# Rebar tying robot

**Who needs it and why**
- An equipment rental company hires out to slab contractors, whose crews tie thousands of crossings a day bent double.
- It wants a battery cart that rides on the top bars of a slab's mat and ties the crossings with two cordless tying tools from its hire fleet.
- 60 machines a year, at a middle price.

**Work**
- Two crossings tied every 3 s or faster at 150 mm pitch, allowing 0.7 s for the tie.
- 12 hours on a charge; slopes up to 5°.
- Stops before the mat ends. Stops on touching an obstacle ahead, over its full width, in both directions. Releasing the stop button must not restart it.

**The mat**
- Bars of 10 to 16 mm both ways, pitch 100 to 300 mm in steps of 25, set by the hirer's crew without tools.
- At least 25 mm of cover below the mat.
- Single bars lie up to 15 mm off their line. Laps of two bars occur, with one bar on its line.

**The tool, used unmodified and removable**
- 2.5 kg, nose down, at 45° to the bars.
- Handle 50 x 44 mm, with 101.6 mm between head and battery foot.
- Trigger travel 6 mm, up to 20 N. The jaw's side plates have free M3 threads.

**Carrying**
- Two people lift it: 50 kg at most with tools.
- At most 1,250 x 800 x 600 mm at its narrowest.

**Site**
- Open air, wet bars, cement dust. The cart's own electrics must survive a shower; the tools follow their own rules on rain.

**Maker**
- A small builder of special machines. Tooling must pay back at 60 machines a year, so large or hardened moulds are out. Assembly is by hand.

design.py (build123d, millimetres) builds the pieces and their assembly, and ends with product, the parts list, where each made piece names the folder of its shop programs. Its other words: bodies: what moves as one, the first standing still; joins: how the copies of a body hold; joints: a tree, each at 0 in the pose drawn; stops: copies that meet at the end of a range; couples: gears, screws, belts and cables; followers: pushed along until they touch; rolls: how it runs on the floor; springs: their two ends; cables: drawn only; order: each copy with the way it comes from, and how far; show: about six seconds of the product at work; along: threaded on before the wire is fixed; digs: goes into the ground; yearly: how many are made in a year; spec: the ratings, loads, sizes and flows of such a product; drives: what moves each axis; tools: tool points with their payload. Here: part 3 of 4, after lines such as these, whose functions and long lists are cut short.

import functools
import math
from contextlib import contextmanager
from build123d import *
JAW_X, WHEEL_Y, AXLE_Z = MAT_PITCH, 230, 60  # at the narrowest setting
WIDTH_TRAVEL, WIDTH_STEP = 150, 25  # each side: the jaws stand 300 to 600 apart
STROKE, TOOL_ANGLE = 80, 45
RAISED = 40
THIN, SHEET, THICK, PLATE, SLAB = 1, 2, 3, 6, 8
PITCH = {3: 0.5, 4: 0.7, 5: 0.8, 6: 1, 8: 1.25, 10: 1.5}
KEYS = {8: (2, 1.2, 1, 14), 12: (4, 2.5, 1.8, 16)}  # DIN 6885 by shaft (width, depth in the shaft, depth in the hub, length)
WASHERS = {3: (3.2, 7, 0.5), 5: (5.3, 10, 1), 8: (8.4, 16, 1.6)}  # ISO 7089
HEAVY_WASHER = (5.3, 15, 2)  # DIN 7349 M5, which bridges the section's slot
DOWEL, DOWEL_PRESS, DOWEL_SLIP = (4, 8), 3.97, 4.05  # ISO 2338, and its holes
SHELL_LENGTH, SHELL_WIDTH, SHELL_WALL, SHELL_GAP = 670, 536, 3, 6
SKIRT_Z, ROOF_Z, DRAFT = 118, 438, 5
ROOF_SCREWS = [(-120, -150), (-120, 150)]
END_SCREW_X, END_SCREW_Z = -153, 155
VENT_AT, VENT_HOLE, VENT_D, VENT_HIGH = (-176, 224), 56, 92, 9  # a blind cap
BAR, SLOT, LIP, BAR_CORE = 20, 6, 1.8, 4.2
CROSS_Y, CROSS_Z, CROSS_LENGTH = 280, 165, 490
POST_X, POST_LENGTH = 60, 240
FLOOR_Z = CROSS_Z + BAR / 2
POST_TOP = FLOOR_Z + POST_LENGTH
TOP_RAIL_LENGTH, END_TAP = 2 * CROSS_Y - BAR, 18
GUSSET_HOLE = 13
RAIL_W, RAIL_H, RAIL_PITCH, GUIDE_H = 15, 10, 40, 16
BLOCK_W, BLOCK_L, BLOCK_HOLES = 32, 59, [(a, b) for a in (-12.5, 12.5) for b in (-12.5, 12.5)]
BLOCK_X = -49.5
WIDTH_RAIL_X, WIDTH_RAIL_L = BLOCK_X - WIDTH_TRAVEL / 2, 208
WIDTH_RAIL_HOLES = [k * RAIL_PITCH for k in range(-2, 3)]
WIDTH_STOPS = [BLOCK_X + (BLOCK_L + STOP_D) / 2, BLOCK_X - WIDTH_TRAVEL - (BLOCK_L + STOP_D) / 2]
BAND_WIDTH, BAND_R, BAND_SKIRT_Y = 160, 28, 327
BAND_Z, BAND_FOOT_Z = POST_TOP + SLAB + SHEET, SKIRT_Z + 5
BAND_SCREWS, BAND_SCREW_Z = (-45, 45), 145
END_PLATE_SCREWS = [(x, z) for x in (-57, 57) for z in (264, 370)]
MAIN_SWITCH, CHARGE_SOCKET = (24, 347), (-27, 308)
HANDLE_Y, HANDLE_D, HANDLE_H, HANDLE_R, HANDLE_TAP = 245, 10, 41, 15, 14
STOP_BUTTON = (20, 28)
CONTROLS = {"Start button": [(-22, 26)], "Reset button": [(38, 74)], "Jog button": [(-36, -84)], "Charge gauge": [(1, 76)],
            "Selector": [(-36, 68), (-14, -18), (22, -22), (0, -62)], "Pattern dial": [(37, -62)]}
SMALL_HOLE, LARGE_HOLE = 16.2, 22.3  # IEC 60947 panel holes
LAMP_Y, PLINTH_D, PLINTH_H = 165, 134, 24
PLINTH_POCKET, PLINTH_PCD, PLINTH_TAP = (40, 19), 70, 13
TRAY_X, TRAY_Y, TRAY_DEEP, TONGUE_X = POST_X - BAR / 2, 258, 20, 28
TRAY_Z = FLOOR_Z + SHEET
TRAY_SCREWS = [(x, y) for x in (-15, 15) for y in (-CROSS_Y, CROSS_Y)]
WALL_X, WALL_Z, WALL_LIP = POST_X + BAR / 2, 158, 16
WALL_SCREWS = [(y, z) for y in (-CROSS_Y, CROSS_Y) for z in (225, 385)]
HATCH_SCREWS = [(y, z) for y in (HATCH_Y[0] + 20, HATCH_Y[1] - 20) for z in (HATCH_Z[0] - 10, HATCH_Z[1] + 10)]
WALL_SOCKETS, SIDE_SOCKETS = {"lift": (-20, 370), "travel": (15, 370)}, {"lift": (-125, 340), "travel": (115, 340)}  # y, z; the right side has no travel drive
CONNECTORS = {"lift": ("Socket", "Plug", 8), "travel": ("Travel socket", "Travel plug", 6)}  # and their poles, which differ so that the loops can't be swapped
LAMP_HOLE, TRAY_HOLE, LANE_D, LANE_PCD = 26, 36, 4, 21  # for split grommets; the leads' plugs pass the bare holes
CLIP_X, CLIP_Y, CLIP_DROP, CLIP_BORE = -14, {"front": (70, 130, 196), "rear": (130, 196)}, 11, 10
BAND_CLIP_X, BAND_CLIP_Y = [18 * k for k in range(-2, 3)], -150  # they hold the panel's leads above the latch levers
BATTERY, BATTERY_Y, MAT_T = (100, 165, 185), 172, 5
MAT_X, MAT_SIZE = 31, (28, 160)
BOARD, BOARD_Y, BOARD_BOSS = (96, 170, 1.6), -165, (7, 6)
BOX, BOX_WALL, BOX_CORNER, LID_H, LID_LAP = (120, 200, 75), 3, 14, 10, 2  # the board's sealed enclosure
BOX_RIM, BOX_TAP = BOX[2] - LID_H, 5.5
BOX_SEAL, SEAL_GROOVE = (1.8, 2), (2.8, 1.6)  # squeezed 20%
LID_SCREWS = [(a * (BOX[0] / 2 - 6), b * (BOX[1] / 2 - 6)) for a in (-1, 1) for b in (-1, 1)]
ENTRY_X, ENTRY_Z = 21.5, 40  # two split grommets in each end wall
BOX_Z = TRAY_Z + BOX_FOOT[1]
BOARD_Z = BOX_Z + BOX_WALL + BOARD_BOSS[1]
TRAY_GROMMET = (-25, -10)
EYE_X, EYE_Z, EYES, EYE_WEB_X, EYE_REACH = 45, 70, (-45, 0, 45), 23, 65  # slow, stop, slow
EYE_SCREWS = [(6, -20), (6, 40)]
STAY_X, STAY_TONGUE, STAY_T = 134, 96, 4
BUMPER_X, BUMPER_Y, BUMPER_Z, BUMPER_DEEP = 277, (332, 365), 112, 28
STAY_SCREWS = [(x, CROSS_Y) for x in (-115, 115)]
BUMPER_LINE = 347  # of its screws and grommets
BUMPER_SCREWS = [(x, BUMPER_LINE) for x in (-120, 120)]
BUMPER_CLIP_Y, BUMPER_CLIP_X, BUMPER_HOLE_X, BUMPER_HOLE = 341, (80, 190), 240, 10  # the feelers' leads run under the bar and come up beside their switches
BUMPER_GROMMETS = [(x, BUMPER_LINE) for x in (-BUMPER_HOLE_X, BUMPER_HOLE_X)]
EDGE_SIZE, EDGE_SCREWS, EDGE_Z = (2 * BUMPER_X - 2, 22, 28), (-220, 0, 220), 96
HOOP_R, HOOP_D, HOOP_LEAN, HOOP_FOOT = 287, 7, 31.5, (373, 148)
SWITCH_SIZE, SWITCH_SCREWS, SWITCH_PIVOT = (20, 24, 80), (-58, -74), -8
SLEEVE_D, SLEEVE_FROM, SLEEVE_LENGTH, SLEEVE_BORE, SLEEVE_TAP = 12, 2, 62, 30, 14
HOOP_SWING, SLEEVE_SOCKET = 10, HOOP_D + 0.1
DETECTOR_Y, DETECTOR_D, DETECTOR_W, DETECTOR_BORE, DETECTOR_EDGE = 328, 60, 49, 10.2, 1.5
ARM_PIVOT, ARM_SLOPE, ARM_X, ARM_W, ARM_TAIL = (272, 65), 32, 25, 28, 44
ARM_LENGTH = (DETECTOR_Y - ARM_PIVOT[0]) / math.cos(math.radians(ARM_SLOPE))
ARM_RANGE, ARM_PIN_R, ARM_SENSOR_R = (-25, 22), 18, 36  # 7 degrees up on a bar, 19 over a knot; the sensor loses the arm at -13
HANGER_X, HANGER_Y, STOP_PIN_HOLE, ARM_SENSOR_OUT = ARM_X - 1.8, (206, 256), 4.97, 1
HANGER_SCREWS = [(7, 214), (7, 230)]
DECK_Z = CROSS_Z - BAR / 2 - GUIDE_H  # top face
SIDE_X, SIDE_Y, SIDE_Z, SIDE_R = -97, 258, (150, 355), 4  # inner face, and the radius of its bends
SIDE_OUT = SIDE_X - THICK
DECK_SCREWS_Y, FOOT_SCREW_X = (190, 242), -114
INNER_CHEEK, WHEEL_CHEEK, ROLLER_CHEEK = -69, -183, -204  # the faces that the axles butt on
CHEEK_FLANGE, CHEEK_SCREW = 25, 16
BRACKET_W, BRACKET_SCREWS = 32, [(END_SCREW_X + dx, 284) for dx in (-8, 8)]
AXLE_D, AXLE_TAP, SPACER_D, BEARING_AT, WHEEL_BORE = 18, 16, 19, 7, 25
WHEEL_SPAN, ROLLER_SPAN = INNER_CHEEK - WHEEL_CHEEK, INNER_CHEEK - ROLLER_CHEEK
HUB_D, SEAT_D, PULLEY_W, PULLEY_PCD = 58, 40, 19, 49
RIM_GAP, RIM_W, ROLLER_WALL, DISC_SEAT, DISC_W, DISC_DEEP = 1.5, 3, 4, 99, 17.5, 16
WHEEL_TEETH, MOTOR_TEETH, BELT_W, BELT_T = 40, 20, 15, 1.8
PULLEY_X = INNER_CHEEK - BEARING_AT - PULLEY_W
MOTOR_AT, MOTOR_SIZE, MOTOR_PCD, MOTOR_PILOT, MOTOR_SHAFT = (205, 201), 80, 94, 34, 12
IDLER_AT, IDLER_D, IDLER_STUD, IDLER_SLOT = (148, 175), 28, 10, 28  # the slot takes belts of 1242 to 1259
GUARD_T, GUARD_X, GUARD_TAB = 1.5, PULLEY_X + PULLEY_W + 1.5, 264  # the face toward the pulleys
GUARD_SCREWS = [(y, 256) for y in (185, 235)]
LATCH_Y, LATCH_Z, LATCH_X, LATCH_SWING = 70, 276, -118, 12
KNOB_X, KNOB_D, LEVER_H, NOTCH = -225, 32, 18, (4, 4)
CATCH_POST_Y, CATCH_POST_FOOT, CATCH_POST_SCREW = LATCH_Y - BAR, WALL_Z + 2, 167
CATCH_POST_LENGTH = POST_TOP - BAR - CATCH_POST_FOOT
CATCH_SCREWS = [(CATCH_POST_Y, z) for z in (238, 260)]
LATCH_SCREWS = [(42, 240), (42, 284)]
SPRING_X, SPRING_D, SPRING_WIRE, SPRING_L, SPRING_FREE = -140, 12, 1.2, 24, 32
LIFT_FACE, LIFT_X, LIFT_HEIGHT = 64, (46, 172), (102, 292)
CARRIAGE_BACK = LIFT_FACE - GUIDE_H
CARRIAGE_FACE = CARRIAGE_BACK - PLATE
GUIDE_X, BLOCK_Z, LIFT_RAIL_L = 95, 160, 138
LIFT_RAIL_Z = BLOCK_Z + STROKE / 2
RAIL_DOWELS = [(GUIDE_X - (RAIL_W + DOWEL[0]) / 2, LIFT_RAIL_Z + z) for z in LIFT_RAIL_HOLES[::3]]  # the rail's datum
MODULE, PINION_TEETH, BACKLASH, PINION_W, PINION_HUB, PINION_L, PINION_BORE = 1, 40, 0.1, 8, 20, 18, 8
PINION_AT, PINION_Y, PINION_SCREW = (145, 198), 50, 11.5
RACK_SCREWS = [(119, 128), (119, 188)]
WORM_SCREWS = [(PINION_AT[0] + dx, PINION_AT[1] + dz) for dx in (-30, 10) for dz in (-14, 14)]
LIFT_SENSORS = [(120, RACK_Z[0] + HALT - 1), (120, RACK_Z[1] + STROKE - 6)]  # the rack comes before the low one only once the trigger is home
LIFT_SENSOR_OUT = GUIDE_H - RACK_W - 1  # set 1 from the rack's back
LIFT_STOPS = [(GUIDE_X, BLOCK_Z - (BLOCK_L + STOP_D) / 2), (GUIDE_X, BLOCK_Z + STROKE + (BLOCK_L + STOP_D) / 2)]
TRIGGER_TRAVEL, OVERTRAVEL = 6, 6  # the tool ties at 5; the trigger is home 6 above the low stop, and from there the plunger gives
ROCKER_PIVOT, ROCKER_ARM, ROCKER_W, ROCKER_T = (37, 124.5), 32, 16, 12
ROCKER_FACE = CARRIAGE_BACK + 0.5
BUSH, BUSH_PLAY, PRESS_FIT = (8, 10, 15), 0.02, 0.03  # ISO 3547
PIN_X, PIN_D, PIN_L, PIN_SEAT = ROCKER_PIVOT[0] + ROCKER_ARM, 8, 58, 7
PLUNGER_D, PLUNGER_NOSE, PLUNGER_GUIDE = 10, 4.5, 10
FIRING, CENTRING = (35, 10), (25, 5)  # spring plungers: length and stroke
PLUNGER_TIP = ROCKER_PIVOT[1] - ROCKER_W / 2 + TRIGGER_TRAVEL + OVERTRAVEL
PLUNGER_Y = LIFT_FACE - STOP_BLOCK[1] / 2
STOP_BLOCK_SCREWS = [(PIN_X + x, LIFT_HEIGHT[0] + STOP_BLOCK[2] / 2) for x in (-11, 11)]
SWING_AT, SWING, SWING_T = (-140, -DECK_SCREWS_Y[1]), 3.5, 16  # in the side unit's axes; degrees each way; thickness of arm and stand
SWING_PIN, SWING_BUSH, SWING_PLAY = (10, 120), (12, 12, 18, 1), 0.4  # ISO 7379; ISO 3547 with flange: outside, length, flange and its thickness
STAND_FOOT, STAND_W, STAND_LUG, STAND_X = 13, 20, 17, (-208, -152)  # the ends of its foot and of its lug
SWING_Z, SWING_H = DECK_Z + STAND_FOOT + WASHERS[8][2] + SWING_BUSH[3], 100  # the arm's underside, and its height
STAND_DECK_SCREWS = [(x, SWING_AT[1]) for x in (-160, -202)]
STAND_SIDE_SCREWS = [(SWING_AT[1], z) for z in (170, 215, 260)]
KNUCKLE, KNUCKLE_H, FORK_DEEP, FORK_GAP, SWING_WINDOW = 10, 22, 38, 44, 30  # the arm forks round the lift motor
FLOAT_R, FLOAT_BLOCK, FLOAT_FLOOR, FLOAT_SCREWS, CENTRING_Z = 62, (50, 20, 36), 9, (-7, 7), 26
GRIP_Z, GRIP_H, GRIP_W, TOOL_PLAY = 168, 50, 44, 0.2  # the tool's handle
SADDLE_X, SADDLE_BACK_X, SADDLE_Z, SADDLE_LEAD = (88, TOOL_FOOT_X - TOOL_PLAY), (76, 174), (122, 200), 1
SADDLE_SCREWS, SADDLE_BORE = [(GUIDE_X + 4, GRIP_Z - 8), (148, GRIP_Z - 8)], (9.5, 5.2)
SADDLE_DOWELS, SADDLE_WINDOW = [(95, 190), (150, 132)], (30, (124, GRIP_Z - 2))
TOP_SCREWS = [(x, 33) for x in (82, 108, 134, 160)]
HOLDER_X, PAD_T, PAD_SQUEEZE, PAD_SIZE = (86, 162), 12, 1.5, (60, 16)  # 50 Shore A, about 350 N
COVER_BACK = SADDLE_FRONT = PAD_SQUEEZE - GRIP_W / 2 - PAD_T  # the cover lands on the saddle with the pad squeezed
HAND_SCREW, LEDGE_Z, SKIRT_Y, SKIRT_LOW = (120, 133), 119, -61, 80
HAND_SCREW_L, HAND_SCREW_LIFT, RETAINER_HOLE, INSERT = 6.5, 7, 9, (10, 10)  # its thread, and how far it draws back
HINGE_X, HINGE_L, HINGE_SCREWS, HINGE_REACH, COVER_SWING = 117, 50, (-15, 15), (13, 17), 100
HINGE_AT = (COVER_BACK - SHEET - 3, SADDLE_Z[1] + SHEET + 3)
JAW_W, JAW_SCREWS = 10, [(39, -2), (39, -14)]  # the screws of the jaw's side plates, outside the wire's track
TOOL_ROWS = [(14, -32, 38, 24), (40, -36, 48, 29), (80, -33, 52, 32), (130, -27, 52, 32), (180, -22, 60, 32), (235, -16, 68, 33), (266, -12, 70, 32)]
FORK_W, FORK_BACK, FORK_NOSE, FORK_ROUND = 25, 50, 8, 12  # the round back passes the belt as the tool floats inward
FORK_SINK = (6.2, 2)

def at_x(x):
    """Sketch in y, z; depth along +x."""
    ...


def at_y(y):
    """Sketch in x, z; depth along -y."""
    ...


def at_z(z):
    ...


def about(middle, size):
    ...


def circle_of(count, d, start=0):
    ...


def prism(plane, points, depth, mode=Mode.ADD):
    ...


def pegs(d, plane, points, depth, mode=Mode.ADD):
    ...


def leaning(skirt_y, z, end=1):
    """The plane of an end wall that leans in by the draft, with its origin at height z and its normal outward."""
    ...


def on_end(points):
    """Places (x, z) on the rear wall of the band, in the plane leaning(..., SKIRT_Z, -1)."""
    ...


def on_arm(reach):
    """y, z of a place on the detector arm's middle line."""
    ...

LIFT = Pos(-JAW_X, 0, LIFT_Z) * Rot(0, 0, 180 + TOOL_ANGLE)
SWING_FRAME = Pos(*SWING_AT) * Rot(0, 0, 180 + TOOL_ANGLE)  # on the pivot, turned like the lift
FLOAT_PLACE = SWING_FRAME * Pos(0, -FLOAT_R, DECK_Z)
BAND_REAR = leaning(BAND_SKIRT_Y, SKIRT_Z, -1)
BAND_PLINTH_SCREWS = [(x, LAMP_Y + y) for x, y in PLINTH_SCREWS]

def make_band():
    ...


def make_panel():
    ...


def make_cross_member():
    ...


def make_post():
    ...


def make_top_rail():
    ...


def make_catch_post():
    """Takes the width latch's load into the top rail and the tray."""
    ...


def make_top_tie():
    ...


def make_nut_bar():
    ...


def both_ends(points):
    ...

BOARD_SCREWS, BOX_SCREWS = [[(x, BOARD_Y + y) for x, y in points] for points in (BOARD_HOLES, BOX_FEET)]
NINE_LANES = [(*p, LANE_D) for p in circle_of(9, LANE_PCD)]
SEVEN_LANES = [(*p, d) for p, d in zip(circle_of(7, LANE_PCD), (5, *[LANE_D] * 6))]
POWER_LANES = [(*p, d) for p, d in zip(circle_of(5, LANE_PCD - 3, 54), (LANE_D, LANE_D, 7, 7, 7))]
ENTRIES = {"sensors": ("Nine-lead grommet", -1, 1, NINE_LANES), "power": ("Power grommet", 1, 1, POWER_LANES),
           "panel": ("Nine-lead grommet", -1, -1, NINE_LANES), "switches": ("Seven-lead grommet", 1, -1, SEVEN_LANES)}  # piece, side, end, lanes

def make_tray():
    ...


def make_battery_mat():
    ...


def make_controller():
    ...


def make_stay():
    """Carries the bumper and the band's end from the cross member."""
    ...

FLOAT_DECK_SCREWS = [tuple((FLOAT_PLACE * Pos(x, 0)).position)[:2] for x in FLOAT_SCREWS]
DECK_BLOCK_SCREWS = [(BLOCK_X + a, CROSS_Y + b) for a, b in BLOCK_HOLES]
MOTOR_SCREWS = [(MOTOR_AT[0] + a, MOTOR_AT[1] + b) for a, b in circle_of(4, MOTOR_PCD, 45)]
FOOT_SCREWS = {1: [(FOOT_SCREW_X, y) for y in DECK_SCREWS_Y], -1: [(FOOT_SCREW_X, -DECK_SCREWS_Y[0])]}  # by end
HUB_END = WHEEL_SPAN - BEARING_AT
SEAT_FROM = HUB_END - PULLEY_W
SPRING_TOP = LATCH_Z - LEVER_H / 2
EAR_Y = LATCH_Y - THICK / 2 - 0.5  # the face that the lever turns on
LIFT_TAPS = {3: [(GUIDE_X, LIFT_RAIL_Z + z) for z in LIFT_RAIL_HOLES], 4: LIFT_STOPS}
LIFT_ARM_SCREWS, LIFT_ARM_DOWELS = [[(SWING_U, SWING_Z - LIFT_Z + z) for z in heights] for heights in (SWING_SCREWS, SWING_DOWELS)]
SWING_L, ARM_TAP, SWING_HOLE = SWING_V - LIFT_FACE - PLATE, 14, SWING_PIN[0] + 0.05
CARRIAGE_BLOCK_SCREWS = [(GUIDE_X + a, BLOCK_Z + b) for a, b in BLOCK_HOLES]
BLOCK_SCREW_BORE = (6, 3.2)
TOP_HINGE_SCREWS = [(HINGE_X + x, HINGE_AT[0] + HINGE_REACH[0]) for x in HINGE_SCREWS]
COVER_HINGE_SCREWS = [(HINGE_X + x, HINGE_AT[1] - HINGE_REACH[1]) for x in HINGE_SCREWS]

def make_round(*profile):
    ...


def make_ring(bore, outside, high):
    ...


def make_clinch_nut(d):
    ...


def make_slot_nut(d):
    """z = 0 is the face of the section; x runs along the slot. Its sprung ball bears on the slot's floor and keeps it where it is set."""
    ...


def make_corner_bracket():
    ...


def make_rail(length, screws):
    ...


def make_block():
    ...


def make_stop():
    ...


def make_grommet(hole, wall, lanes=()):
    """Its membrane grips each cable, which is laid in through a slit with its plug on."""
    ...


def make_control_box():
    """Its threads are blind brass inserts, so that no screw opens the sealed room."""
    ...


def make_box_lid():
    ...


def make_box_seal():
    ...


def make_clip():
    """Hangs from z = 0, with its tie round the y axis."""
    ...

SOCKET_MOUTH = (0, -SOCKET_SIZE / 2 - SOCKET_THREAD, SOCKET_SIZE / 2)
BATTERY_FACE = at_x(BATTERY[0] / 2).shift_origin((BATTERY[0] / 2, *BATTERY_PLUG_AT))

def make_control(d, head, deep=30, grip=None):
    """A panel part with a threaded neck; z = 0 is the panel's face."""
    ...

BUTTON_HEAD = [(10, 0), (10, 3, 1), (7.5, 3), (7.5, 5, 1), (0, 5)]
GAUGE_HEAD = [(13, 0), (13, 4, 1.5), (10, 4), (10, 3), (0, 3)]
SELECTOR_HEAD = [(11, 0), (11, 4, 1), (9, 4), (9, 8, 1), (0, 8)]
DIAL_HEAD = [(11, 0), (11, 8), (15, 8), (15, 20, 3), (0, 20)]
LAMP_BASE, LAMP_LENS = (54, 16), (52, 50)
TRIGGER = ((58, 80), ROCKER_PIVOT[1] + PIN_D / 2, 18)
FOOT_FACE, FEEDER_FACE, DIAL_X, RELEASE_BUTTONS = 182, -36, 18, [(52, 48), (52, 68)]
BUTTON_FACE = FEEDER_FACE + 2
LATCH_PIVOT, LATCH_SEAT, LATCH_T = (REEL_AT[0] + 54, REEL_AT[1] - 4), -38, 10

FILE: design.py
def make_reel_latch():
    """A drop-shaped lever that turns over the rim of the magazine's lid."""
    face = Plane(on(at_y(LATCH_SEAT - 4), LATCH_PIVOT, -145))
    with BuildPart() as latch:
        prism(face, [(-10, -13, 9), (31, -3.5, 3), (31, 3.5, 3), (-10, 13, 9)], LATCH_T)
        fillet(latch.faces().sort_by(Axis.Y)[0].edges(), 2.5)
        pegs(12, face, [(0, 0)], -4)
        pegs(6, at_y(LATCH_SEAT), [LATCH_PIVOT], -12)
    return latch.part


def make_tool_knob(d, high):
    return make_round((0, -10), (4, -10), (4, 0), (d / 2, 0), (d / 2, high, 1.5), (0, high))


# ---- Assembly: every copy is put in the order of work
UP, DOWN, RIGHT, LEFT, AHEAD, BEHIND = (0, 0, 1), (0, 0, -1), (1, 0, 0), (-1, 0, 0), (0, 1, 0), (0, -1, 0)
HERE, HALF_TURN = Location(), Rot(0, 0, 180)
SIDES, ENDS = {"left": HERE, "right": HALF_TURN}, {"front": HERE, "rear": HALF_TURN}
places, bodies, joins, work = {}, {"frame": []}, [], [[]]
joints, couples, followers, stops, springs, drives, tools, digs, rolling, sockets = [], [], [], [], [], [], [], [], [], []


def spot(frame, p):
    return [round(v, 3) for v in (frame * Pos(*p)).position]


def way_in(frame, v):
    return tuple(round(a - b, 4) for a, b in zip((frame * Pos(*v)).position, frame.position))


def on(plane, p=(0, 0), turn=0, flip=False):
    """A place on a plane, with z along its normal or against it."""
    return plane.location * Pos(*p[:2]) * Rot(0, 0, turn) * Rot(180 if flip else 0, 0, 0)


def copy_of(piece, place, body):
    places.setdefault(piece, []).append(place)
    bodies.setdefault(body, []).append(name := f"{piece}-{len(places[piece])}")
    return name


def step(names, frame, way, travel, **more):
    """way: where they come from, or several moves from their place outward."""
    moves = {"path": [way_in(frame, v) for v in way]} if isinstance(way, list) else {"from": way_in(frame, way), "travel": travel}
    work[-1].append({"put": names, **moves, **more})
    return names


def put(piece, place, body="frame", way=UP, travel=30, **more):
    """way is given in the piece's own axes."""
    return step([copy_of(piece, place, body)], place, way, travel, **more)[0]


def put_all(piece, spots, body="frame", way=UP, travel=30, **more):
    return step([copy_of(piece, place, body) for place in spots], spots[0], way, travel, **more)


def put_unit(parts, way=UP, travel=30):
    """The parts (piece, place, body) of one bought unit."""
    return step([copy_of(*part) for part in parts], parts[0][1], way, travel)


def screws(kind, d, length, frame, plane, points, body="frame", flip=False, travel=0, **more):
    return put_all(f"{kind} screw M{d}x{length}", [frame * on(plane, p, flip=flip) for p in points], body, UP, travel or length + 6, **more)


def washered(kind, d, length, frame, plane, points, body="frame", flip=False):
    put_all(f"Washer M{d}", [frame * on(plane, p, flip=flip) for p in points], body, UP, 6)
    return screws(kind, d, length, frame, plane.offset(WASHERS[d][2] * (-1 if flip else 1)), points, body, flip)


def bridged(kind, length, frame, plane, points, flip=False):
    """M5 screws whose heads would stand on the lips of a slot."""
    put_all("Heavy washer M5", [frame * on(plane, p, flip=flip) for p in points], travel=6)
    return screws(kind, 5, length, frame, plane.offset(HEAVY_WASHER[2] * (-1 if flip else 1)), points, flip=flip)


def socket(name, place, wall, body="frame"):
    """place: on the panel's face, with y up. Gives its plug and that plug's place."""
    piece, plug, _ = CONNECTORS[name]
    put(piece, place, body)
    put("Ring nut M16", place * on(at_z(-wall), flip=True), body, travel=14)
    return plug, place * Pos(*SOCKET_MOUTH) * Rot(90, 0, 0)


def key_top(d):
    return d / 2 - KEYS[d][1] + KEYS[d][0]


def pressed(piece, spots, into, body="frame", way=UP, travel=14):
    # clinch parts hold by the sheet that flows into their groove, grommets by their lips
    names = put_all(piece, spots, body, way, travel)
    joins.extend([name, into, "press"] for name in names)
    return names


@contextmanager
def aside(group, frame, way, travel=0):
    """Built on the bench, then put in as one."""
    work.append([])
    yield
    steps = work.pop()
    work[-1].append({"group": group, "steps": steps})
    step(["@" + group], frame, way, travel)


def joint(name, kind, parent, frame, at, axis, moves=None, **more):
    joints.append({"name": name, "type": kind, "on": parent, "moves": moves or name, "at": spot(frame, at), "axis": way_in(frame, axis), **more})


def slot_nuts(d, spots, travel):
    """Slid in along the slot, the deepest first."""
    for place, reach in zip(spots, travel):
        put(f"Slot nut M{d}", place, way=RIGHT if reach > 0 else LEFT, travel=abs(reach))


def entry(name):
    """The place of a grommet of the control box, on the wall's inner face, with y up and z outward."""
    _, side, end, _ = ENTRIES[name]
    return Plane((side * ENTRY_X, BOARD_Y + end * (BOX[1] / 2 - BOX_WALL), BOX_Z + ENTRY_Z), (-end, 0, 0), (0, end, 0)).location


def build_box():
    base = Pos(0, BOARD_Y, BOX_Z)
    box = put("Control box", base)
    screws("Button", 4, 6, HERE, at_z(FLOOR_Z), BOX_SCREWS, flip=True)
    put("Controller", Pos(0, BOARD_Y, BOARD_Z), travel=BOX[2])
    screws("Button", 3, 6, HERE, at_z(BOARD_Z + BOARD[2]), BOARD_SCREWS, travel=BOX[2])
    for name, (piece, *_) in ENTRIES.items():
        pressed(piece, [entry(name)], box)
    put("Box seal", base * Pos(0, 0, BOX_RIM + SEAL_GROOVE[1] - BOX_SEAL[1]))
    put("Box lid", base * Pos(0, 0, BOX_RIM))
    screws("Button", 4, 16, base, at_z(BOX[2]), LID_SCREWS)

def build_tray():
    tray = put("Tray", Pos(0, 0, FLOOR_Z))
    pressed("Clinch nut M4", [Pos(*p, TRAY_Z) for p in both_ends(HANGER_SCREWS) + EYE_SCREWS], tray)
    for turn in SIDES.values():
        pressed("Clinch nut M5", [turn * on(at_x(SHEET - TRAY_X), (CATCH_POST_Y, CATCH_POST_SCREW))], tray)
    pressed("Tray grommet", [Pos(*TRAY_GROMMET, FLOOR_Z) * HALF_TURN], tray)
    build_box()
    mats = put_all("Battery mat", [Pos(x, BATTERY_Y, TRAY_Z) for x in (-MAT_X, MAT_X)])
    clips = put_all("Cable clip", [ENDS[end] * Pos(CLIP_X, y, FLOOR_Z) for end, ys in CLIP_Y.items() for y in ys], way=DOWN)
    joins.extend([stuck, tray, "glue"] for stuck in mats + clips)
    return tray


def build_end_frame(end, turn):
    """A cross member with its two rails and posts; gives the blocks by the side that they carry."""
    blocks, under, half = {}, CROSS_Z - BAR / 2, CROSS_LENGTH / 2
    with aside(f"{end} frame", turn, AHEAD, 60):
        put("Cross member", turn * on(at_x(-half), (CROSS_Y, CROSS_Z)))
        for side, frame in SIDES.items():
            y = CROSS_Y * way_in(frame, way_in(turn, AHEAD))[1]
            face = frame * on(at_z(under), (0, y), flip=True)
            slot_nuts(4, [face * Pos(WIDTH_STOPS[0], 0, 0)], [-half])
            put("Nut bar", frame * Pos(WIDTH_RAIL_X, y, under + LIP), way=LEFT, travel=half)
            slot_nuts(4, [face * Pos(WIDTH_STOPS[1], 0, 0)], [-BAR])
            rail, blocks[side] = put_unit([("Width rail", face * Pos(WIDTH_RAIL_X, 0, 0), "frame"), ("Width block", face * Pos(BLOCK_X, 0, 0), f"{side} side")])
            screws("Cap", 3, 10, face, at_z(RAIL_H - 4.5), [(WIDTH_RAIL_X + x, 0) for x in WIDTH_RAIL_HOLES[:-1]])
            screws("Cap", 3, 10, face, at_z(RAIL_H - 4.5), [(WIDTH_RAIL_X + WIDTH_RAIL_HOLES[-1], 0)], aside={blocks[side]: way_in(frame, (-BLOCK_L, 0, 0))})
            blocks[side, "stops"] = put_all("Stop bolt", [face * Pos(x, 0, 0) for x in WIDTH_STOPS])
        for hand in (1, -1):
            for d, x in ((4, TRAY_SCREWS[-1][0]), (5, POST_X - BAR / 2 - GUSSET_HOLE), (5, POST_X + BAR / 2 + GUSSET_HOLE), (5, STAY_SCREWS[-1][0])):
                slot_nuts(d, [turn * Pos(hand * x, CROSS_Y, FLOOR_Z)], [hand * (half - x + 10)])
        for hand in (1, -1):
            foot = turn * Pos(hand * POST_X, CROSS_Y, FLOOR_Z)
            faces = [foot * Rot(0, 0, a) * Pos(BAR / 2, 0, 0) for a in ((0, 180) if hand > 0 else (180, 0))]
            with aside(f"{end} post {hand:+d}", HERE, UP, 30):
                put("Post", foot)
                for _, z in WALL_SCREWS[:2]:
                    slot_nuts(4, [faces[0] * on(at_x(0), (0, z - FLOOR_Z), 90)], [POST_TOP - z + 10])
                for face in faces:
                    slot_nuts(5, [face * on(at_x(0), (0, GUSSET_HOLE), 90)], [-GUSSET_HOLE - 10])
                    put("Corner bracket", face, way=RIGHT)
                    screws("Cap", 5, 8, face, at_x(THICK), [(0, GUSSET_HOLE)])
            for face in faces:
                screws("Cap", 5, 8, face, at_z(THICK), [(GUSSET_HOLE, 0)])
    screws("Button", 4, 6, turn, at_z(TRAY_Z), TRAY_SCREWS[1::2])
    return blocks


def build_stay(end, turn):
    with aside(f"{end} stay", turn, AHEAD, 50):
        stay = put("Stay", turn)
        web = leaning(BAND_SKIRT_Y, BAND_SCREW_Z).offset(-SHEET - STAY_T)
        pressed("Clinch nut M4", [turn * on(web, (x, 0), flip=True) for x in BAND_SCREWS], stay)
    washered("Button", 5, 10, turn, at_z(FLOOR_Z + STAY_T), STAY_SCREWS)


def build_top():
    z = POST_TOP - BAR / 2
    put_all("Top rail", [on(at_y(TOP_RAIL_LENGTH / 2), (x, z)) for x in (-POST_X, POST_X)], way=AHEAD)
    for turn in ENDS.values():
        bridged("Button", 35, turn, at_y(CROSS_Y + BAR / 2), [(-POST_X, z), (POST_X, z)], flip=True)
    for side, turn in SIDES.items():
        with aside(f"{side} catch post", turn, LEFT, 30):
            put("Catch post", turn * Pos(-POST_X, CATCH_POST_Y, CATCH_POST_FOOT))
            slot_nuts(5, [turn * on(at_x(-WALL_X), p, 90, flip=True) for p in CATCH_SCREWS], [CATCH_POST_LENGTH] * 2)
        bridged("Button", 35, turn, at_z(POST_TOP), [(-POST_X, CATCH_POST_Y)])
    put_all("Top tie", [Pos(0, y, POST_TOP) for y in (-HANDLE_Y, HANDLE_Y)])
    face, under = at_z(BAND_Z + THIN), at_z(BAND_Z - SHEET)
    with aside("band", HERE, UP, BAND_Z - SKIRT_Z + 20):
        band = put("Band", HERE)
        put("Panel", Pos(0, 0, BAND_Z))
        for piece, spots in CONTROLS.items():
            put_all(piece, [on(face, p, 90) for p in spots], travel=40)
        put("Stop legend", on(face, STOP_BUTTON))
        put("Stop button", on(face.offset(SHEET), STOP_BUTTON), travel=50)
        pressed("Lamp grommet", [on(under, (0, LAMP_Y))], band)
        clips = put_all("Cable clip", [on(under, (x, BAND_CLIP_Y)) for x in BAND_CLIP_X], way=DOWN)
        joins.extend([clip, band, "glue"] for clip in clips)
        with aside("lamp", HERE, UP, 20):
            put("Lamp plinth", Pos(0, LAMP_Y, BAND_Z))
            lamp = Pos(0, LAMP_Y, BAND_Z + PLINTH_H)
            base = put("Lamp base", lamp)
            joins.append([put("Lamp lens", lamp * Pos(0, 0, LAMP_BASE[1])), base, "snap"])
            put("Ring nut M16", on(at_z(BAND_Z + PLINTH_POCKET[1]), (0, LAMP_Y), flip=True))
        screws("Button", 4, 12, HERE, under, BAND_PLINTH_SCREWS, flip=True)
        put_all("Ring nut M16", [on(under, p, flip=True) for spots in CONTROLS.values() for p in spots], travel=35)
        put("Ring nut M22", on(under, STOP_BUTTON, flip=True), travel=45)
        with aside("end plate", BAND_REAR.location, DOWN, 40):
            plate = put("End plate", on(BAND_REAR.offset(-2 * SHEET)))
            pressed("Hard clinch nut M4", [on(BAND_REAR.offset(-2 * SHEET), p, flip=True) for p in on_end(END_PLATE_SCREWS)], plate)
            for piece, p in zip(("Main switch", "Charging socket"), on_end([MAIN_SWITCH, CHARGE_SOCKET])):
                put(piece, on(BAND_REAR.offset(-SHEET), p, 90), travel=40)
                put("Ring nut M22", on(BAND_REAR.offset(-2 * SHEET), p, flip=True), travel=35)
            put("Socket cap", on(BAND_REAR.offset(-SHEET), p), travel=15)
        screws("Button", 4, 6, HERE, BAND_REAR, on_end(END_PLATE_SCREWS))
    feet = [(x, y) for x in (-POST_X, POST_X) for y in (-HANDLE_Y, HANDLE_Y)]
    put_all("Heavy washer M5", [Pos(*p, BAND_Z) for p in feet], travel=6)
    put_all("Handle", [Pos(0, y, BAND_Z + HEAVY_WASHER[2]) for y in (-HANDLE_Y, HANDLE_Y)])
    bridged("Cap", 45, HERE, at_z(POST_TOP - BAR), feet, flip=True)
    for turn in ENDS.values():
        screws("Button", 4, 10, turn, leaning(BAND_SKIRT_Y, BAND_SCREW_Z), [(x, 0) for x in BAND_SCREWS])


def build_battery(tray):
    battery = put("Battery", place := Pos(0, BATTERY_Y, TRAY_Z + MAT_T), way=RIGHT, travel=140)
    joins.append([put("Battery plug", place * on(BATTERY_FACE), travel=12), battery, "snap"])
    strap = copy_of("Battery strap", Pos(0, BATTERY_Y, 0), "frame")
    work[-1].append({"put": [strap], "in_place": "threaded"})
    joins.extend([[strap, battery, "tie"], [strap, tray, "tie"]])  # drawn tight round both and held by its cam buckle


def build_eyes():
    with aside("cross-bar sensors", HERE, DOWN, 60):
        put("Eye bracket", HERE)
        put_all("Nut M12", [Pos(EYE_X, y, EYE_Z + SHEET) for y in EYES])
        put_all("Cross-bar sensor", [on(at_z(EYE_Z - 38), (EYE_X, y), flip=True) for y in EYES], travel=70)
        put_all("Nut M12", [on(at_z(EYE_Z), (EYE_X, y), flip=True) for y in EYES], travel=45)
    screws("Button", 4, 8, HERE, at_z(FLOOR_Z - SHEET), EYE_SCREWS, flip=True)


def build_detector(end, turn):
    arm, roller, face = f"{end} detector", f"{end} detector roller", at_x(HANGER_X)
    with aside(f"{end} detector", turn, DOWN, 60):
        hanger = put("Hanger", turn)
        pin = put("Stop pin", turn * on(face.offset(-THICK), on_arm(-ARM_PIN_R)))
        joins.append([pin, hanger, "press"])
        put("Proximity switch", turn * on(face.offset(ARM_SENSOR_OUT), on_arm(-ARM_SENSOR_R)), way=DOWN)
        put("Nut M8x1", turn * on(face.offset(-THICK), on_arm(-ARM_SENSOR_R), flip=True), travel=40)
        put("Washer M8", turn * on(face, ARM_PIVOT))
        with aside(f"{end} detector arm", turn, RIGHT, 30):
            lever = put("Detector arm", pivot := turn * on(at_x(ARM_X), ARM_PIVOT, -ARM_SLOPE), arm)
            pressed("Arm bush", [pivot], lever, arm)
        put("Arm screw", turn * on(face, ARM_PIVOT))
        put("Lock nut M6", turn * on(face.offset(-THICK), ARM_PIVOT, flip=True), travel=12)
        tyre = put("Detector roller", turn * on(at_x(-DETECTOR_W / 2), on_arm(ARM_LENGTH)), roller, way=DOWN)
        put("Roller screw", turn * on(at_x(ARM_X), on_arm(ARM_LENGTH), flip=True), arm, travel=70)
        put("Nut M8", turn * on(at_x(ARM_X + SLAB), on_arm(ARM_LENGTH)), arm)
    screws("Button", 4, 8, turn, at_z(FLOOR_Z - THICK), HANGER_SCREWS, flip=True, travel=FLOOR_Z)
    joint(arm, "hinge", "frame", turn, (ARM_X + SLAB / 2, *ARM_PIVOT), RIGHT, range=list(ARM_RANGE), holds_by="load")
    joint(roller, "hinge", arm, turn, (0, *on_arm(ARM_LENGTH)), way_in(turn, LEFT))
    stops.extend({"joint": arm, "at": at, "between": [lever, pin]} for at in ARM_RANGE)
    digs.extend([tyre, lever])
    rolling.append([roller, tyre])


def build_wall(side, turn):
    with aside(f"{side} wall", turn, LEFT, 40):
        wall = put("Wall", turn * Pos(-WALL_X, 0, 0))
        pressed("Clinch nut M4", [turn * on(at_x(-WALL_X), p) for p in HATCH_SCREWS], wall)
        face = at_x(-WALL_X - THIN)
        for name, p in WALL_SOCKETS.items():
            if side == "left" or name == "lift":
                sockets.append(socket(name, turn * on(face, p, 180, flip=True), THIN))
            else:
                pressed("Wall grommet", [turn * on(face, p)], wall)
    screws("Button", 4, 6, turn, face, WALL_SCREWS, flip=True)
    screws("Button", 5, 25, turn, face, [(CATCH_POST_Y, CATCH_POST_SCREW)], flip=True)
    catch = put("Catch", turn * on(face.offset(-THICK)), way=DOWN)
    washered("Button", 5, 10, turn, face.offset(-THICK), CATCH_SCREWS, flip=True)
    put("Hatch", turn * on(face.offset(-THIN)), way=DOWN)
    screws("Button", 4, 6, turn, face.offset(-THIN), HATCH_SCREWS, flip=True)
    return catch


def build_stand(side, turn):
    """Gives the float block."""
    body = f"{side} side"
    put("Swing stand", turn * on(at_y(SWING_AT[1])), body, (-1, 0, 0))
    screws("Cap", 5, 20, turn, at_z(DECK_Z + STAND_FOOT), STAND_DECK_SCREWS, body)
    screws("Button", 5, 16, turn, at_x(SIDE_X), STAND_SIDE_SCREWS, body)
    ears = put("Float block", turn * FLOAT_PLACE, body)
    screws("Cap", 5, 16, turn, at_z(DECK_Z + FLOAT_FLOOR), FLOAT_DECK_SCREWS, body, travel=FLOAT_BLOCK[2] + 10)
    put("Washer M8", turn * Pos(*SWING_AT, DECK_Z + STAND_FOOT), body, travel=6)
    return ears


def build_float(side, turn, arm, ears):
    """Each plunger is screwed in until its pin, fully out, just touches the arm with the jaw on the wheels' line."""
    body, name = f"{side} side", f"{side} float"
    put("Swing screw", turn * Pos(*SWING_AT, SWING_Z - SWING_BUSH[3]), body, travel=SWING_PIN[1] + 20)
    joint(name, "hinge", body, turn, (*SWING_AT, SWING_Z + SWING_H / 2), UP, range=[-SWING, SWING], holds_by="load")  # the bar moves it, and the plungers bring it back
    stops.extend({"joint": name, "at": at, "between": [arm, ears]} for at in (-SWING, SWING))
    for where, hand in (("inner", HERE), ("outer", HALF_TURN)):
        pin, tip = f"{side} {where} centring pin", turn * FLOAT_PLACE * hand * on(at_x(-SWING_T / 2), (0, CENTRING_Z))
        sprung = put_unit([("Centring plunger", tip, body), ("Centring pin", tip, pin)], DOWN, 20)
        put("Nut M10", tip * on(at_z((SWING_T - FLOAT_BLOCK[0]) / 2), flip=True), body, travel=16)
        joint(pin, "slide", body, tip, (0, 0, -CENTRING[1] - PLUNGER_GUIDE / 2), DOWN, range=[0, CENTRING[1]])
        followers.append({"joint": pin, "between": [sprung[1], arm], "toward": -1})


def build_lift(side, turn):
    """Gives the axes of the carriage, and the trigger pin."""
    fixed, moving, gear, rocker, plunger = f"{side} float", f"{side} carriage", f"{side} pinion", f"{side} rocker", f"{side} plunger"
    lift = turn * LIFT
    raised, face, back, tip = lift * Pos(0, 0, RAISED), at_y(LIFT_FACE), at_y(LIFT_FACE + PLATE), lift * Pos(PIN_X, PLUNGER_Y, PLUNGER_TIP)
    ears = build_stand(side, turn)
    with aside(f"{side} lift", lift, BEHIND, SWING_L + 20):
        plate = put("Lift plate", lift * on(face), fixed)
        pressed("Dowel pin", [lift * on(face.offset(3 - DOWEL[1]), p) for p in RAIL_DOWELS], plate, fixed)
        pressed("Dowel pin", [lift * on(back.offset(3 - DOWEL[1]), p) for p in LIFT_ARM_DOWELS], plate, fixed, DOWN)
        motor = put_unit([(piece, lift * on(back, PINION_AT), body) for piece, body in (("Lift motor", fixed), ("Lift motor shaft", gear))], DOWN)
        screws("Countersunk", 4, 12, lift, face, WORM_SCREWS, fixed)
        knuckle = turn * SWING_FRAME * Pos(0, 0, SWING_Z)
        with aside(f"{side} swing arm", lift, AHEAD, FORK_DEEP + 5):
            arm = put("Swing arm", knuckle * on(at_x(0)), fixed)
            for end in (on(at_z(0), flip=True), on(at_z(SWING_H))):
                pressed("Swing bush", [knuckle * end], arm, fixed)
        screws("Cap", 5, 16, lift, face, LIFT_ARM_SCREWS, fixed)
        hub = lift * on(at_y(PINION_Y), PINION_AT, flip=True)
        put("Pinion key", lift * on(at_y(PINION_Y), PINION_AT), gear, RIGHT, 5)
        pinion = put("Pinion", hub, gear, DOWN)
        screws("Set", 4, 5, hub, at_x(key_top(PINION_BORE) + 5), [(0, PINION_SCREW)], gear)
        _, block = put_unit([("Lift rail", lift * on(face, (GUIDE_X, LIFT_RAIL_Z), 90), fixed), ("Lift block", raised * on(face, (GUIDE_X, BLOCK_Z), 90), moving)])
        screws("Cap", 3, 10, lift, face.offset(RAIL_H - 4.5), LIFT_TAPS[3][:2], fixed, aside={block: [0, 0, STROKE - RAISED]})
        screws("Cap", 3, 10, lift, face.offset(RAIL_H - 4.5), LIFT_TAPS[3][2:], fixed, aside={block: [0, 0, -RAISED]})
        low, high = put_all("Stop bolt", [lift * on(face, p) for p in LIFT_STOPS], fixed)
        put("Stop block", lift, fixed, BEHIND)
        screws("Button", 4, 16, lift, back, STOP_BLOCK_SCREWS, fixed, flip=True)
        sprung = put_unit([("Firing plunger", tip, fixed), ("Plunger pin", tip, plunger)], DOWN)
        put("Nut M10", lift * on(at_z(LIFT_HEIGHT[0]), (PIN_X, PLUNGER_Y), flip=True), fixed, travel=12)
        put_all("Proximity switch", [lift * on(face.offset(LIFT_SENSOR_OUT), p) for p in LIFT_SENSORS], fixed, DOWN)
        put_all("Nut M8x1", [lift * on(back, p, flip=True) for p in LIFT_SENSORS], fixed, travel=30)
        with aside(f"{side} carriage", lift, BEHIND, 30):
            carriage = put("Carriage", raised * on(at_y(CARRIAGE_FACE)), moving)
            pressed("Dowel pin", [raised * on(at_y(CARRIAGE_FACE + DOWEL[1] / 2), p) for p in SADDLE_DOWELS], carriage, moving)
            rack = put("Rack", raised * on(at_y(CARRIAGE_BACK)), moving, DOWN)
            screws("Countersunk", 4, 12, raised, at_y(CARRIAGE_FACE), RACK_SCREWS, moving)
            with aside(rocker, lift, AHEAD, PIN_L + 5):
                lever = put("Rocker", pivot := raised * on(at_y(ROCKER_FACE), ROCKER_PIVOT), rocker)
                pressed("Rocker bush", [pivot * Pos(0, 0, -BUSH[2])], lever, rocker, travel=BUSH[2] + 5)
                pin, = pressed("Trigger pin", [pivot * Pos(ROCKER_ARM, 0, 0)], lever, rocker)
            put("Rocker screw", raised * on(at_y(CARRIAGE_BACK), ROCKER_PIVOT, flip=True), moving)
        screws("Cap", 3, 6, raised, at_y(CARRIAGE_FACE + BLOCK_SCREW_BORE[1]), CARRIAGE_BLOCK_SCREWS, moving)
        with aside(f"{side} saddle", lift, BEHIND, 30):
            put("Saddle", raised, moving)
            put("Thread insert", raised * on(at_y(SADDLE_FRONT + INSERT[1]), HAND_SCREW), moving, travel=15)
        screws("Cap", 5, 20, raised, at_y(GRIP_W / 2 + SADDLE_BORE[1]), SADDLE_SCREWS, moving)
        put("Holder top", raised * Pos(0, 0, SADDLE_Z[1]), moving)
        screws("Cap", 4, 10, raised, at_z(SADDLE_Z[1] + SHEET), TOP_SCREWS, moving)
    build_float(side, turn, arm, ears)
    name = f"{side} lift"
    joint(name, "slide", fixed, raised, (GUIDE_X, LIFT_FACE - RAIL_H / 2, BLOCK_Z), UP, moving, range=[-RAISED, STROKE - RAISED])
    joint(gear, "hinge", fixed, lift, (PINION_AT[0], PINION_Y, PINION_AT[1]), AHEAD)
    joint(rocker, "hinge", moving, pivot, (0, 0, -BUSH[2] / 2), UP, range=[0, round(math.degrees(math.asin(TRIGGER_TRAVEL / ROCKER_ARM)), 1)])
    joint(plunger, "slide", fixed, tip, (0, 0, -FIRING[1] - PLUNGER_GUIDE / 2), DOWN, range=[0, FIRING[1]])
    couples.append({"follows": gear, "drive": name, "ratio": round(360 / (math.pi * MODULE * PINION_TEETH), 4), "between": [pinion, rack]})
    followers.append({"joint": rocker, "between": [lever, sprung[1]], "toward": -1})
    followers.append({"joint": plunger, "between": [sprung[1], lever], "toward": -1})  # stiffer than the trigger, it gives only when that is home
    stops.extend([{"joint": name, "at": -RAISED, "between": [block, low]}, {"joint": name, "at": STROKE - RAISED, "between": [block, high]}])
    # 1.8 N m at 100 rpm and 2.4 A, 2.8 N m at 3.5 A; it has no brake, but its worm locks
    drives.append({"joint": name, "by": motor, "rated": 90, "peak": 140, "speed": 210, "brake": True})
    return raised, pin


def build_wheel(name, fixed, hub, driven):
    """hub: on the outer cheek, with z along the axle; the inner cheek comes later. Gives the pulley of a driven wheel."""
    span, pulley = WHEEL_SPAN if driven else ROLLER_SPAN, None
    far = hub * Pos(0, 0, span) * Rot(180, 0, 0)
    with aside(name, HERE, DOWN, 80):
        if driven:
            seats = [put("Flanged wheel", hub, name)] * 2
            work[-1].append({"put": [tread := copy_of("Tread", hub, name)], "in_place": "poured"})
            joins.append([tread, seats[0], "overmould"])
            pulley = put("Wheel pulley", hub * Pos(0, 0, SEAT_FROM), name)
            screws("Cap", 4, 25, hub, at_z(HUB_END), circle_of(3, PULLEY_PCD), name)
        else:
            tube = put("Roller tube", hub * Pos(0, 0, RIM_GAP + RIM_W), name)
            seats = [put("End disc", end * Pos(0, 0, RIM_GAP), name, DOWN) for end in (hub, far)]
            joins.extend([disc, tube, "press"] for disc in seats)
        shaft = put("Wheel axle" if driven else "Roller axle", hub, fixed, travel=span + 10)
        for end, seat in zip((hub, far), seats):
            outer, _ = put_unit([(ring, end * Pos(0, 0, BEARING_AT), body) for ring, body in (("Bearing outer ring", name), ("Bearing inner ring", fixed))], DOWN)
            joins.append([outer, seat, "press"])
            put("Spacer", end, fixed, DOWN)
    screws("Button", 6, 16, hub, at_z(-THICK), [(0, 0)], fixed, flip=True)
    joint(name, "hinge", fixed, HERE, spot(hub, (0, 0, span / 2)), LEFT)
    rolling.append([name, *dict.fromkeys(seats)])
    return pulley


def build_travel_drive(pulleys):
    fixed, face = "left side", at_x(SIDE_OUT)
    motor = put_unit([("Travel motor", on(face, MOTOR_AT), fixed), ("Travel motor shaft", on(face, MOTOR_AT), "travel motor")], DOWN)
    screws("Button", 6, 12, HERE, at_x(SIDE_X), MOTOR_SCREWS, fixed)
    put("Pulley key", on(at_x(PULLEY_X + PULLEY_W), MOTOR_AT), "travel motor", RIGHT, 8)
    small = put("Motor pulley", hub := on(at_x(PULLEY_X), MOTOR_AT), "travel motor")
    screws("Set", 4, 5, hub, at_x(key_top(MOTOR_SHAFT) + 5), [(0, PULLEY_W / 2)], "travel motor")
    _, idler = put_unit([("Idler stud", on(at_x(SIDE_X), IDLER_AT), fixed), ("Idler roller", on(at_x(SIDE_X), IDLER_AT), "idler")])
    # the endless belt goes over the axles' free inner ends and into the deck's notch; the idler is then set and locked
    work[-1].append({"put": [belt := copy_of("Belt", on(at_x(PULLEY_X + (PULLEY_W - BELT_W) / 2)), fixed)], "in_place": "wound"})
    put("Washer M8", on(face, IDLER_AT, flip=True), fixed)
    put("Nut M8", on(face.offset(-WASHERS[8][2]), IDLER_AT, flip=True), fixed)
    put("Belt guard", HERE, fixed, RIGHT)
    screws("Button", 4, 8, HERE, at_x(SIDE_X + GUARD_T), GUARD_SCREWS, fixed)
    joint("travel motor", "hinge", fixed, HERE, (PULLEY_X, *MOTOR_AT), LEFT)
    joint("idler", "hinge", fixed, HERE, (PULLEY_X + PULLEY_W / 2, *IDLER_AT), LEFT)
    couples.extend({"follows": name, "drive": "front wheel", "between": [wheel, pulleys[0]], "belt": belt} for name, wheel in (("rear wheel", pulleys[1]), ("travel motor", small)))
    couples.append({"follows": "idler", "drive": "front wheel", "between": [idler, pulleys[0]], "belt": belt, "crossed": True})
    drives.append({"joint": "front wheel", "by": motor, "rated": 8, "peak": 12, "speed": 300, "brake": True})  # 0.16 N m (0.24 at 4 A), 30:1, then 2:1, 85% through


def build_side(side, turn, blocks, catch):
    body, latch, driven, under = f"{side} side", f"{side} latch", side == "left", at_z(DECK_Z - SLAB)
    outer, pulleys, cheeks = WHEEL_CHEEK if driven else ROLLER_CHEEK, [], {1: "Front cheek", -1: "Rear cheek"}

    def hang_cheek(end, x, way):
        put(cheeks[end], turn * Pos(x, end * WHEEL_Y, AXLE_Z), body, way)
        screws("Button", 5, 10, turn, under.offset(-THICK), [(x + CHEEK_SCREW, end * y) for y in DECK_SCREWS_Y], body, flip=True)

    with aside(body, HERE, DOWN, 450):
        plate = put("Side plate", turn * Pos(SIDE_X, 0, 0), body)
        pressed("Clinch nut M5", [turn * on(at_z(ROOF_Z - SHELL_WALL - THICK), p, flip=True) for p in ROOF_SCREWS], plate, body)
        if driven:
            pressed("Clinch nut M4", [on(at_x(SIDE_OUT), p, flip=True) for p in GUARD_SCREWS], plate, body)
        for name, p in SIDE_SOCKETS.items():
            if driven or name == "lift":
                put(*socket(name, turn * on(at_x(SIDE_X), p), THICK, body), body, travel=14)
        for end in cheeks:
            put("Deck", turn * on(at_z(DECK_Z - SLAB / 2), flip=end < 0), body, (0, 0, -end))
            screws("Button", 5, 10, turn, at_z(DECK_Z + THICK), FOOT_SCREWS[end], body)
            hang_cheek(end, outer - THICK, DOWN)
            corner = turn * Pos(END_SCREW_X, 0, 0) * Rot(0, 0, 90 - 90 * end)
            with aside(f"{side} shell bracket {end:+d}", corner, [(0, 0, -2), (0, 40, 0)]):
                bracket = put("Shell bracket", corner, body)
                pressed("Hard clinch nut M5", [corner * on(leaning(SHELL_LENGTH / 2, END_SCREW_Z).offset(-SHELL_WALL - SHEET), flip=True)], bracket, body)
            screws("Button", 5, 10, turn, under.offset(-SHEET), [(x, end * y) for x, y in BRACKET_SCREWS], body, flip=True)
        with aside(f"{side} latch bracket", turn, LEFT, 30):
            bracket = put("Latch bracket", turn, body)
            pressed("Hard clinch nut M5", [turn * on(at_x(SIDE_OUT - THICK), p, flip=True) for p in LATCH_SCREWS], bracket, body)
        screws("Button", 5, 10, turn, at_x(SIDE_X), LATCH_SCREWS, body)
        raised, pin = build_lift(side, turn)
        for y in (WHEEL_Y, -WHEEL_Y):
            name = ("front" if spot(turn, (0, y, 0))[1] > 0 else "rear") + (" wheel" if driven else " roller")
            pulleys.append(build_wheel(name, body, turn * on(at_x(outer), (y, AXLE_Z)), driven))
        if driven:
            build_travel_drive(pulleys)
        for end in cheeks:
            hang_cheek(end, INNER_CHEEK, RIGHT)
            screws("Button", 6, 16, turn, at_x(INNER_CHEEK + THICK), [(end * WHEEL_Y, AXLE_Z)], body)
    washered("Cap", 3, 12, turn, under, [(x, end * y) for end in (1, -1) for x, y in DECK_BLOCK_SCREWS], body, flip=True)
    seat = (SPRING_X, EAR_Y + 0.25, SPRING_TOP - SPRING_L)
    spring = put("Latch spring", turn * Pos(*seat), body)
    pivot = turn * on(at_y(LATCH_Y), (LATCH_X, LATCH_Z))
    lever = put("Latch lever", pivot, latch, [(0, NOTCH[1] + 0.3, 0), (-230, 0, 0)])
    put("Pivot screw", turn * on(at_y(EAR_Y), (LATCH_X, LATCH_Z), flip=True), body)
    put("Lock nut M5", turn * on(at_y(EAR_Y - THICK), (LATCH_X, LATCH_Z)), body, travel=10)
    joins.append([put("Ball knob", pivot * Pos(KNOB_X - LATCH_X, 0, 0), latch, LEFT), lever, "snap"])  # driven on over the barbs
    springs.append({"copy": spring, "from": [body, spot(turn, seat)], "to": [latch, spot(turn, (*seat[:2], SPRING_TOP))]})
    joint(f"{side} width", "slide", "frame", turn, (BLOCK_X, CROSS_Y, DECK_Z + GUIDE_H - RAIL_H / 2), LEFT, body, range=[0, WIDTH_TRAVEL], after={latch: LATCH_SWING}, holds_by=[lever, catch])
    joint(latch, "hinge", body, turn, (LATCH_X, LATCH_Y, LATCH_Z), BEHIND, range=[0, LATCH_SWING])
    stops.extend([{"joint": latch, "at": 0, "between": [lever, catch]}, {"joint": latch, "at": LATCH_SWING, "between": [lever, plate]}])
    stops.extend({"joint": f"{side} width", "at": at, "between": [blocks[side], stop]} for at, stop in zip((0, WIDTH_TRAVEL), blocks[side, "stops"]))
    return raised, pin


def build_shell(side, turn):
    body = f"{side} side"
    with aside(f"{side} shell", turn, LEFT, 300):
        shell = put("Shell", turn, body)
        joins.append([put("Vent cap", turn * Pos(*VENT_AT, ROOF_Z), body), shell, "glue"])
    screws("Button", 5, 8, turn, at_z(ROOF_Z), ROOF_SCREWS, body)
    for end in (1, -1):
        screws("Button", 5, 8, turn, leaning(SHELL_LENGTH / 2, END_SCREW_Z, end), [(-end * END_SCREW_X, 0)], body)

def build_tool(side, raised, pin):
    body, trigger, top = f"{side} carriage", f"{side} trigger", TOOL_ROWS[-1][0] + 16
    with aside(f"{side} tool", raised, [(0, -42, 0), (24, -18, 0), (12, -6, 0), (120, -100, 0)]):
        tool, key = put_unit([("Tool body", raised, body), ("Tool trigger", raised, trigger)])
        jaw = put("Tool jaw", raised, body, DOWN)
        fitted = [jaw, put("Torque dial", raised * Pos(DIAL_X, 0, top), body), put("Reel latch", raised, body, BEHIND),
                  *put_all("Release button", [raised * on(at_y(BUTTON_FACE), p) for p in RELEASE_BUTTONS], body)]
        joins.extend([part, tool, "press"] for part in fitted)
        joins.append([put("Tool battery", raised, body, UP, 110), tool, "snap"])  # latched on its slide rails
        for hand in (HERE, HALF_TURN):
            digs.append(put("Jaw guide", raised * hand, body, DOWN, 60))
            for face in map(at_y, about(0, FORK_W - 2 * FORK_SINK[1])):  # both prongs are screwed to the jaw
                digs.extend(screws("Button", 3, 10, raised * hand, face, JAW_SCREWS, body, flip=face.origin.Y > 0))
    hinge, lid, knob = raised * Pos(HINGE_X, *HINGE_AT), f"{side} holder cover", f"{side} hand screw"
    with aside(lid, raised, BEHIND, 60):
        cover = put("Holder cover", raised, lid)
        pressed("Hard clinch nut M4", [raised * on(at_y(COVER_BACK), p, flip=True) for p in COVER_HINGE_SCREWS], cover, lid)
        joins.append([put("Holder pad", raised * on(at_y(COVER_BACK + PAD_T), (sum(HOLDER_X) / 2, GRIP_Z)), lid, DOWN), cover, "glue"])
        seat = raised * on(at_y(COVER_BACK - SHEET), HAND_SCREW)
        retainer, _ = put_unit([("Screw retainer", seat, lid), ("Hand screw", seat, knob)])
        joins.append([retainer, cover, "press"])
        leaves = put_unit([("Hinge top leaf", hinge, body), ("Hinge cover leaf", hinge, lid)], BEHIND)
        screws("Button", 4, 8, raised, at_y(HINGE_AT[0]), COVER_HINGE_SCREWS, lid)
    screws("Button", 4, 10, raised, at_z(HINGE_AT[1]), TOP_HINGE_SCREWS, body)
    undone = 360 * HAND_SCREW_LIFT // PITCH[6]
    joint(lid, "hinge", body, hinge, (0, 0, 0), LEFT, range=[0, COVER_SWING], after={knob: undone}, holds_by=leaves)
    joint(knob, "screw", lid, seat, (0, 0, -SHEET), UP, pitch=PITCH[6], range=[0, undone])
    joint(trigger, "slide", body, raised, (PIN_X, 0, TRIGGER[1] + 15), UP, range=[0, TRIGGER_TRAVEL])
    followers.append({"joint": trigger, "between": [key, pin], "toward": -1})  # the tool's own spring returns it
    digs.append(jaw)
    tools.append({"on": jaw, "at": spot(raised, (0, 0, 0)), "payload_kg": 0.5})


def build_bumper(end, turn):
    hoop, leg = f"{end} feeler", turn * Pos(0, *HOOP_FOOT) * Rot(-HOOP_LEAN, 0, 0)
    sleeves, under = [], at_z(BUMPER_Z - SHEET)
    with aside(f"{end} bumper", turn, AHEAD, 60):
        bar = put("Bumper bar", turn)
        pressed("Clinch nut M5", [turn * on(under, p, flip=True) for p in BUMPER_SCREWS], bar)
        put("Safety edge", turn * Pos(0, BUMPER_Y[1], BUMPER_Z - EDGE_SIZE[2] / 2), way=AHEAD)
        screws("Button", 4, 8, turn, at_y(BUMPER_Y[1] - SHEET), [(x, EDGE_Z) for x in EDGE_SCREWS])
        for hand in (HERE, HALF_TURN):
            foot = leg * hand * Pos(HOOP_R, 0, 0)
            switch = put_unit([("Feeler switch", foot, "frame"), ("Feeler stem", foot, hoop)], RIGHT)
            put("Feeler guard", foot, way=RIGHT)
            screws("Button", 4, 30, foot, at_x(SWITCH_SIZE[0] / 2 + SHEET), [(0, s) for s in SWITCH_SCREWS])
            put_all("Lock nut M4", [foot * on(at_x(-SWITCH_SIZE[0] / 2 - SHEET), (0, s), flip=True) for s in SWITCH_SCREWS], travel=10)
            sleeves.append(put("Feeler sleeve", foot * Pos(0, 0, SLEEVE_FROM), hoop))
        rod = put("Hoop", leg * on(at_y(0), (0, SLEEVE_FROM + SLEEVE_LENGTH)), hoop, AHEAD, 40)
        joins.extend([rod, sleeve, "glue"] for sleeve in sleeves)
        pressed("Bumper grommet", [turn * on(under, p) for p in BUMPER_GROMMETS], bar)
        clips = put_all("Cable clip", [turn * on(under, (0, BUMPER_CLIP_Y)), *[turn * on(under, (k * x, BUMPER_LINE), 90) for k in (-1, 1) for x in BUMPER_CLIP_X]], way=DOWN)
        joins.extend([clip, bar, "glue"] for clip in clips)
    screws("Button", 5, 10, turn, at_z(BUMPER_Z + STAY_T), BUMPER_SCREWS)
    # each stem swings every way against the spring in its switch; the hoop ties the two into one hinge
    joint(hoop, "hinge", "frame", leg, (0, 0, SWITCH_PIVOT), RIGHT, range=[-HOOP_SWING, HOOP_SWING], holds_by=switch)


def build_robot():
    tray = build_tray()
    blocks = {end: build_end_frame(end, turn) for end, turn in ENDS.items()}
    for end, turn in ENDS.items():
        build_stay(end, turn)
    build_top()
    build_battery(tray)
    build_eyes()
    catches = {side: build_wall(side, turn) for side, turn in SIDES.items()}
    lifts = {side: build_side(side, turn, blocks["front"], catches[side]) for side, turn in SIDES.items()}
    for plug, place in sockets:
        put(plug, place, travel=14)
    for end, turn in ENDS.items():
        build_detector(end, turn)
        build_bumper(end, turn)
    for side, turn in SIDES.items():
        build_shell(side, turn)
        build_tool(side, *lifts[side])


def copies(piece, part):
    return [place * part for place in places[piece]]


build_robot()

if __name__ == "__main__":
    assembly = Compound(children=[
        *copies("Tray", make_tray()),  # Tray
        *copies("Clinch nut M4", make_clinch_nut(4)),  # Clinch nut M4
        *copies("Clinch nut M5", make_clinch_nut(5)),  # Clinch nut M5
        *copies("Hard clinch nut M4", make_clinch_nut(4)),  # Hard clinch nut M4
        *copies("Hard clinch nut M5", make_clinch_nut(5)),  # Hard clinch nut M5
        *copies("Tray grommet", make_grommet(TRAY_HOLE, SHEET, NINE_LANES)),  # Tray grommet
        *copies("Control box", make_control_box()),  # Control box
        *copies("Nine-lead grommet", make_grommet(TRAY_HOLE, BOX_WALL, NINE_LANES)),  # Nine-lead grommet
        *copies("Seven-lead grommet", make_grommet(TRAY_HOLE, BOX_WALL, SEVEN_LANES)),  # Seven-lead grommet
        *copies("Power grommet", make_grommet(TRAY_HOLE, BOX_WALL, POWER_LANES)),  # Power grommet
        *copies("Box seal", make_box_seal()),  # Box seal
        *copies("Box lid", make_box_lid()),  # Box lid
        *copies("Controller", make_controller()),  # Controller
        *copies("Battery mat", make_battery_mat()),  # Battery mat
        *copies("Cable clip", make_clip()),  # Cable clip
        *copies("Cross member", make_cross_member()),  # Cross member
        *copies("Slot nut M4", make_slot_nut(4)),  # Slot nut M4
        *copies("Nut bar", make_nut_bar()),  # Nut bar
        *copies("Width rail", make_rail(WIDTH_RAIL_L, WIDTH_RAIL_HOLES)),  # Width rail
        *copies("Width block", make_block()),  # Width block
        *copies("Stop bolt", make_stop()),  # Stop bolt
        *copies("Slot nut M5", make_slot_nut(5)),  # Slot nut M5
        *copies("Post", make_post()),  # Post
        *copies("Corner bracket", make_corner_bracket()),  # Corner bracket
        *copies("Stay", make_stay()),  # Stay
        *copies("Washer M5", make_ring(*WASHERS[5])),  # Washer M5
        *copies("Heavy washer M5", make_ring(*HEAVY_WASHER)),  # Heavy washer M5
        *copies("Top rail", make_top_rail()),  # Top rail
        *copies("Catch post", make_catch_post()),  # Catch post
        *copies("Top tie", make_top_tie()),  # Top tie
        *copies("Band", make_band()),  # Band
        *copies("Panel", make_panel()),  # Panel
        *copies("Start button", make_control(16, BUTTON_HEAD)),  # Start button
        *copies("Reset button", make_control(16, BUTTON_HEAD)),  # Reset button
        *copies("Jog button", make_control(16, BUTTON_HEAD)),  # Jog button
        *copies("Charge gauge", make_control(16, GAUGE_HEAD)),  # Charge gauge
        *copies("Selector", make_control(16, SELECTOR_HEAD, grip=(22, 15))),  # Selector
        *copies("Pattern dial", make_control(16, DIAL_HEAD)),  # Pattern dial
        *copies("Stop legend", make_ring(LARGE_HOLE, 48, SHEET)),  # Stop legend
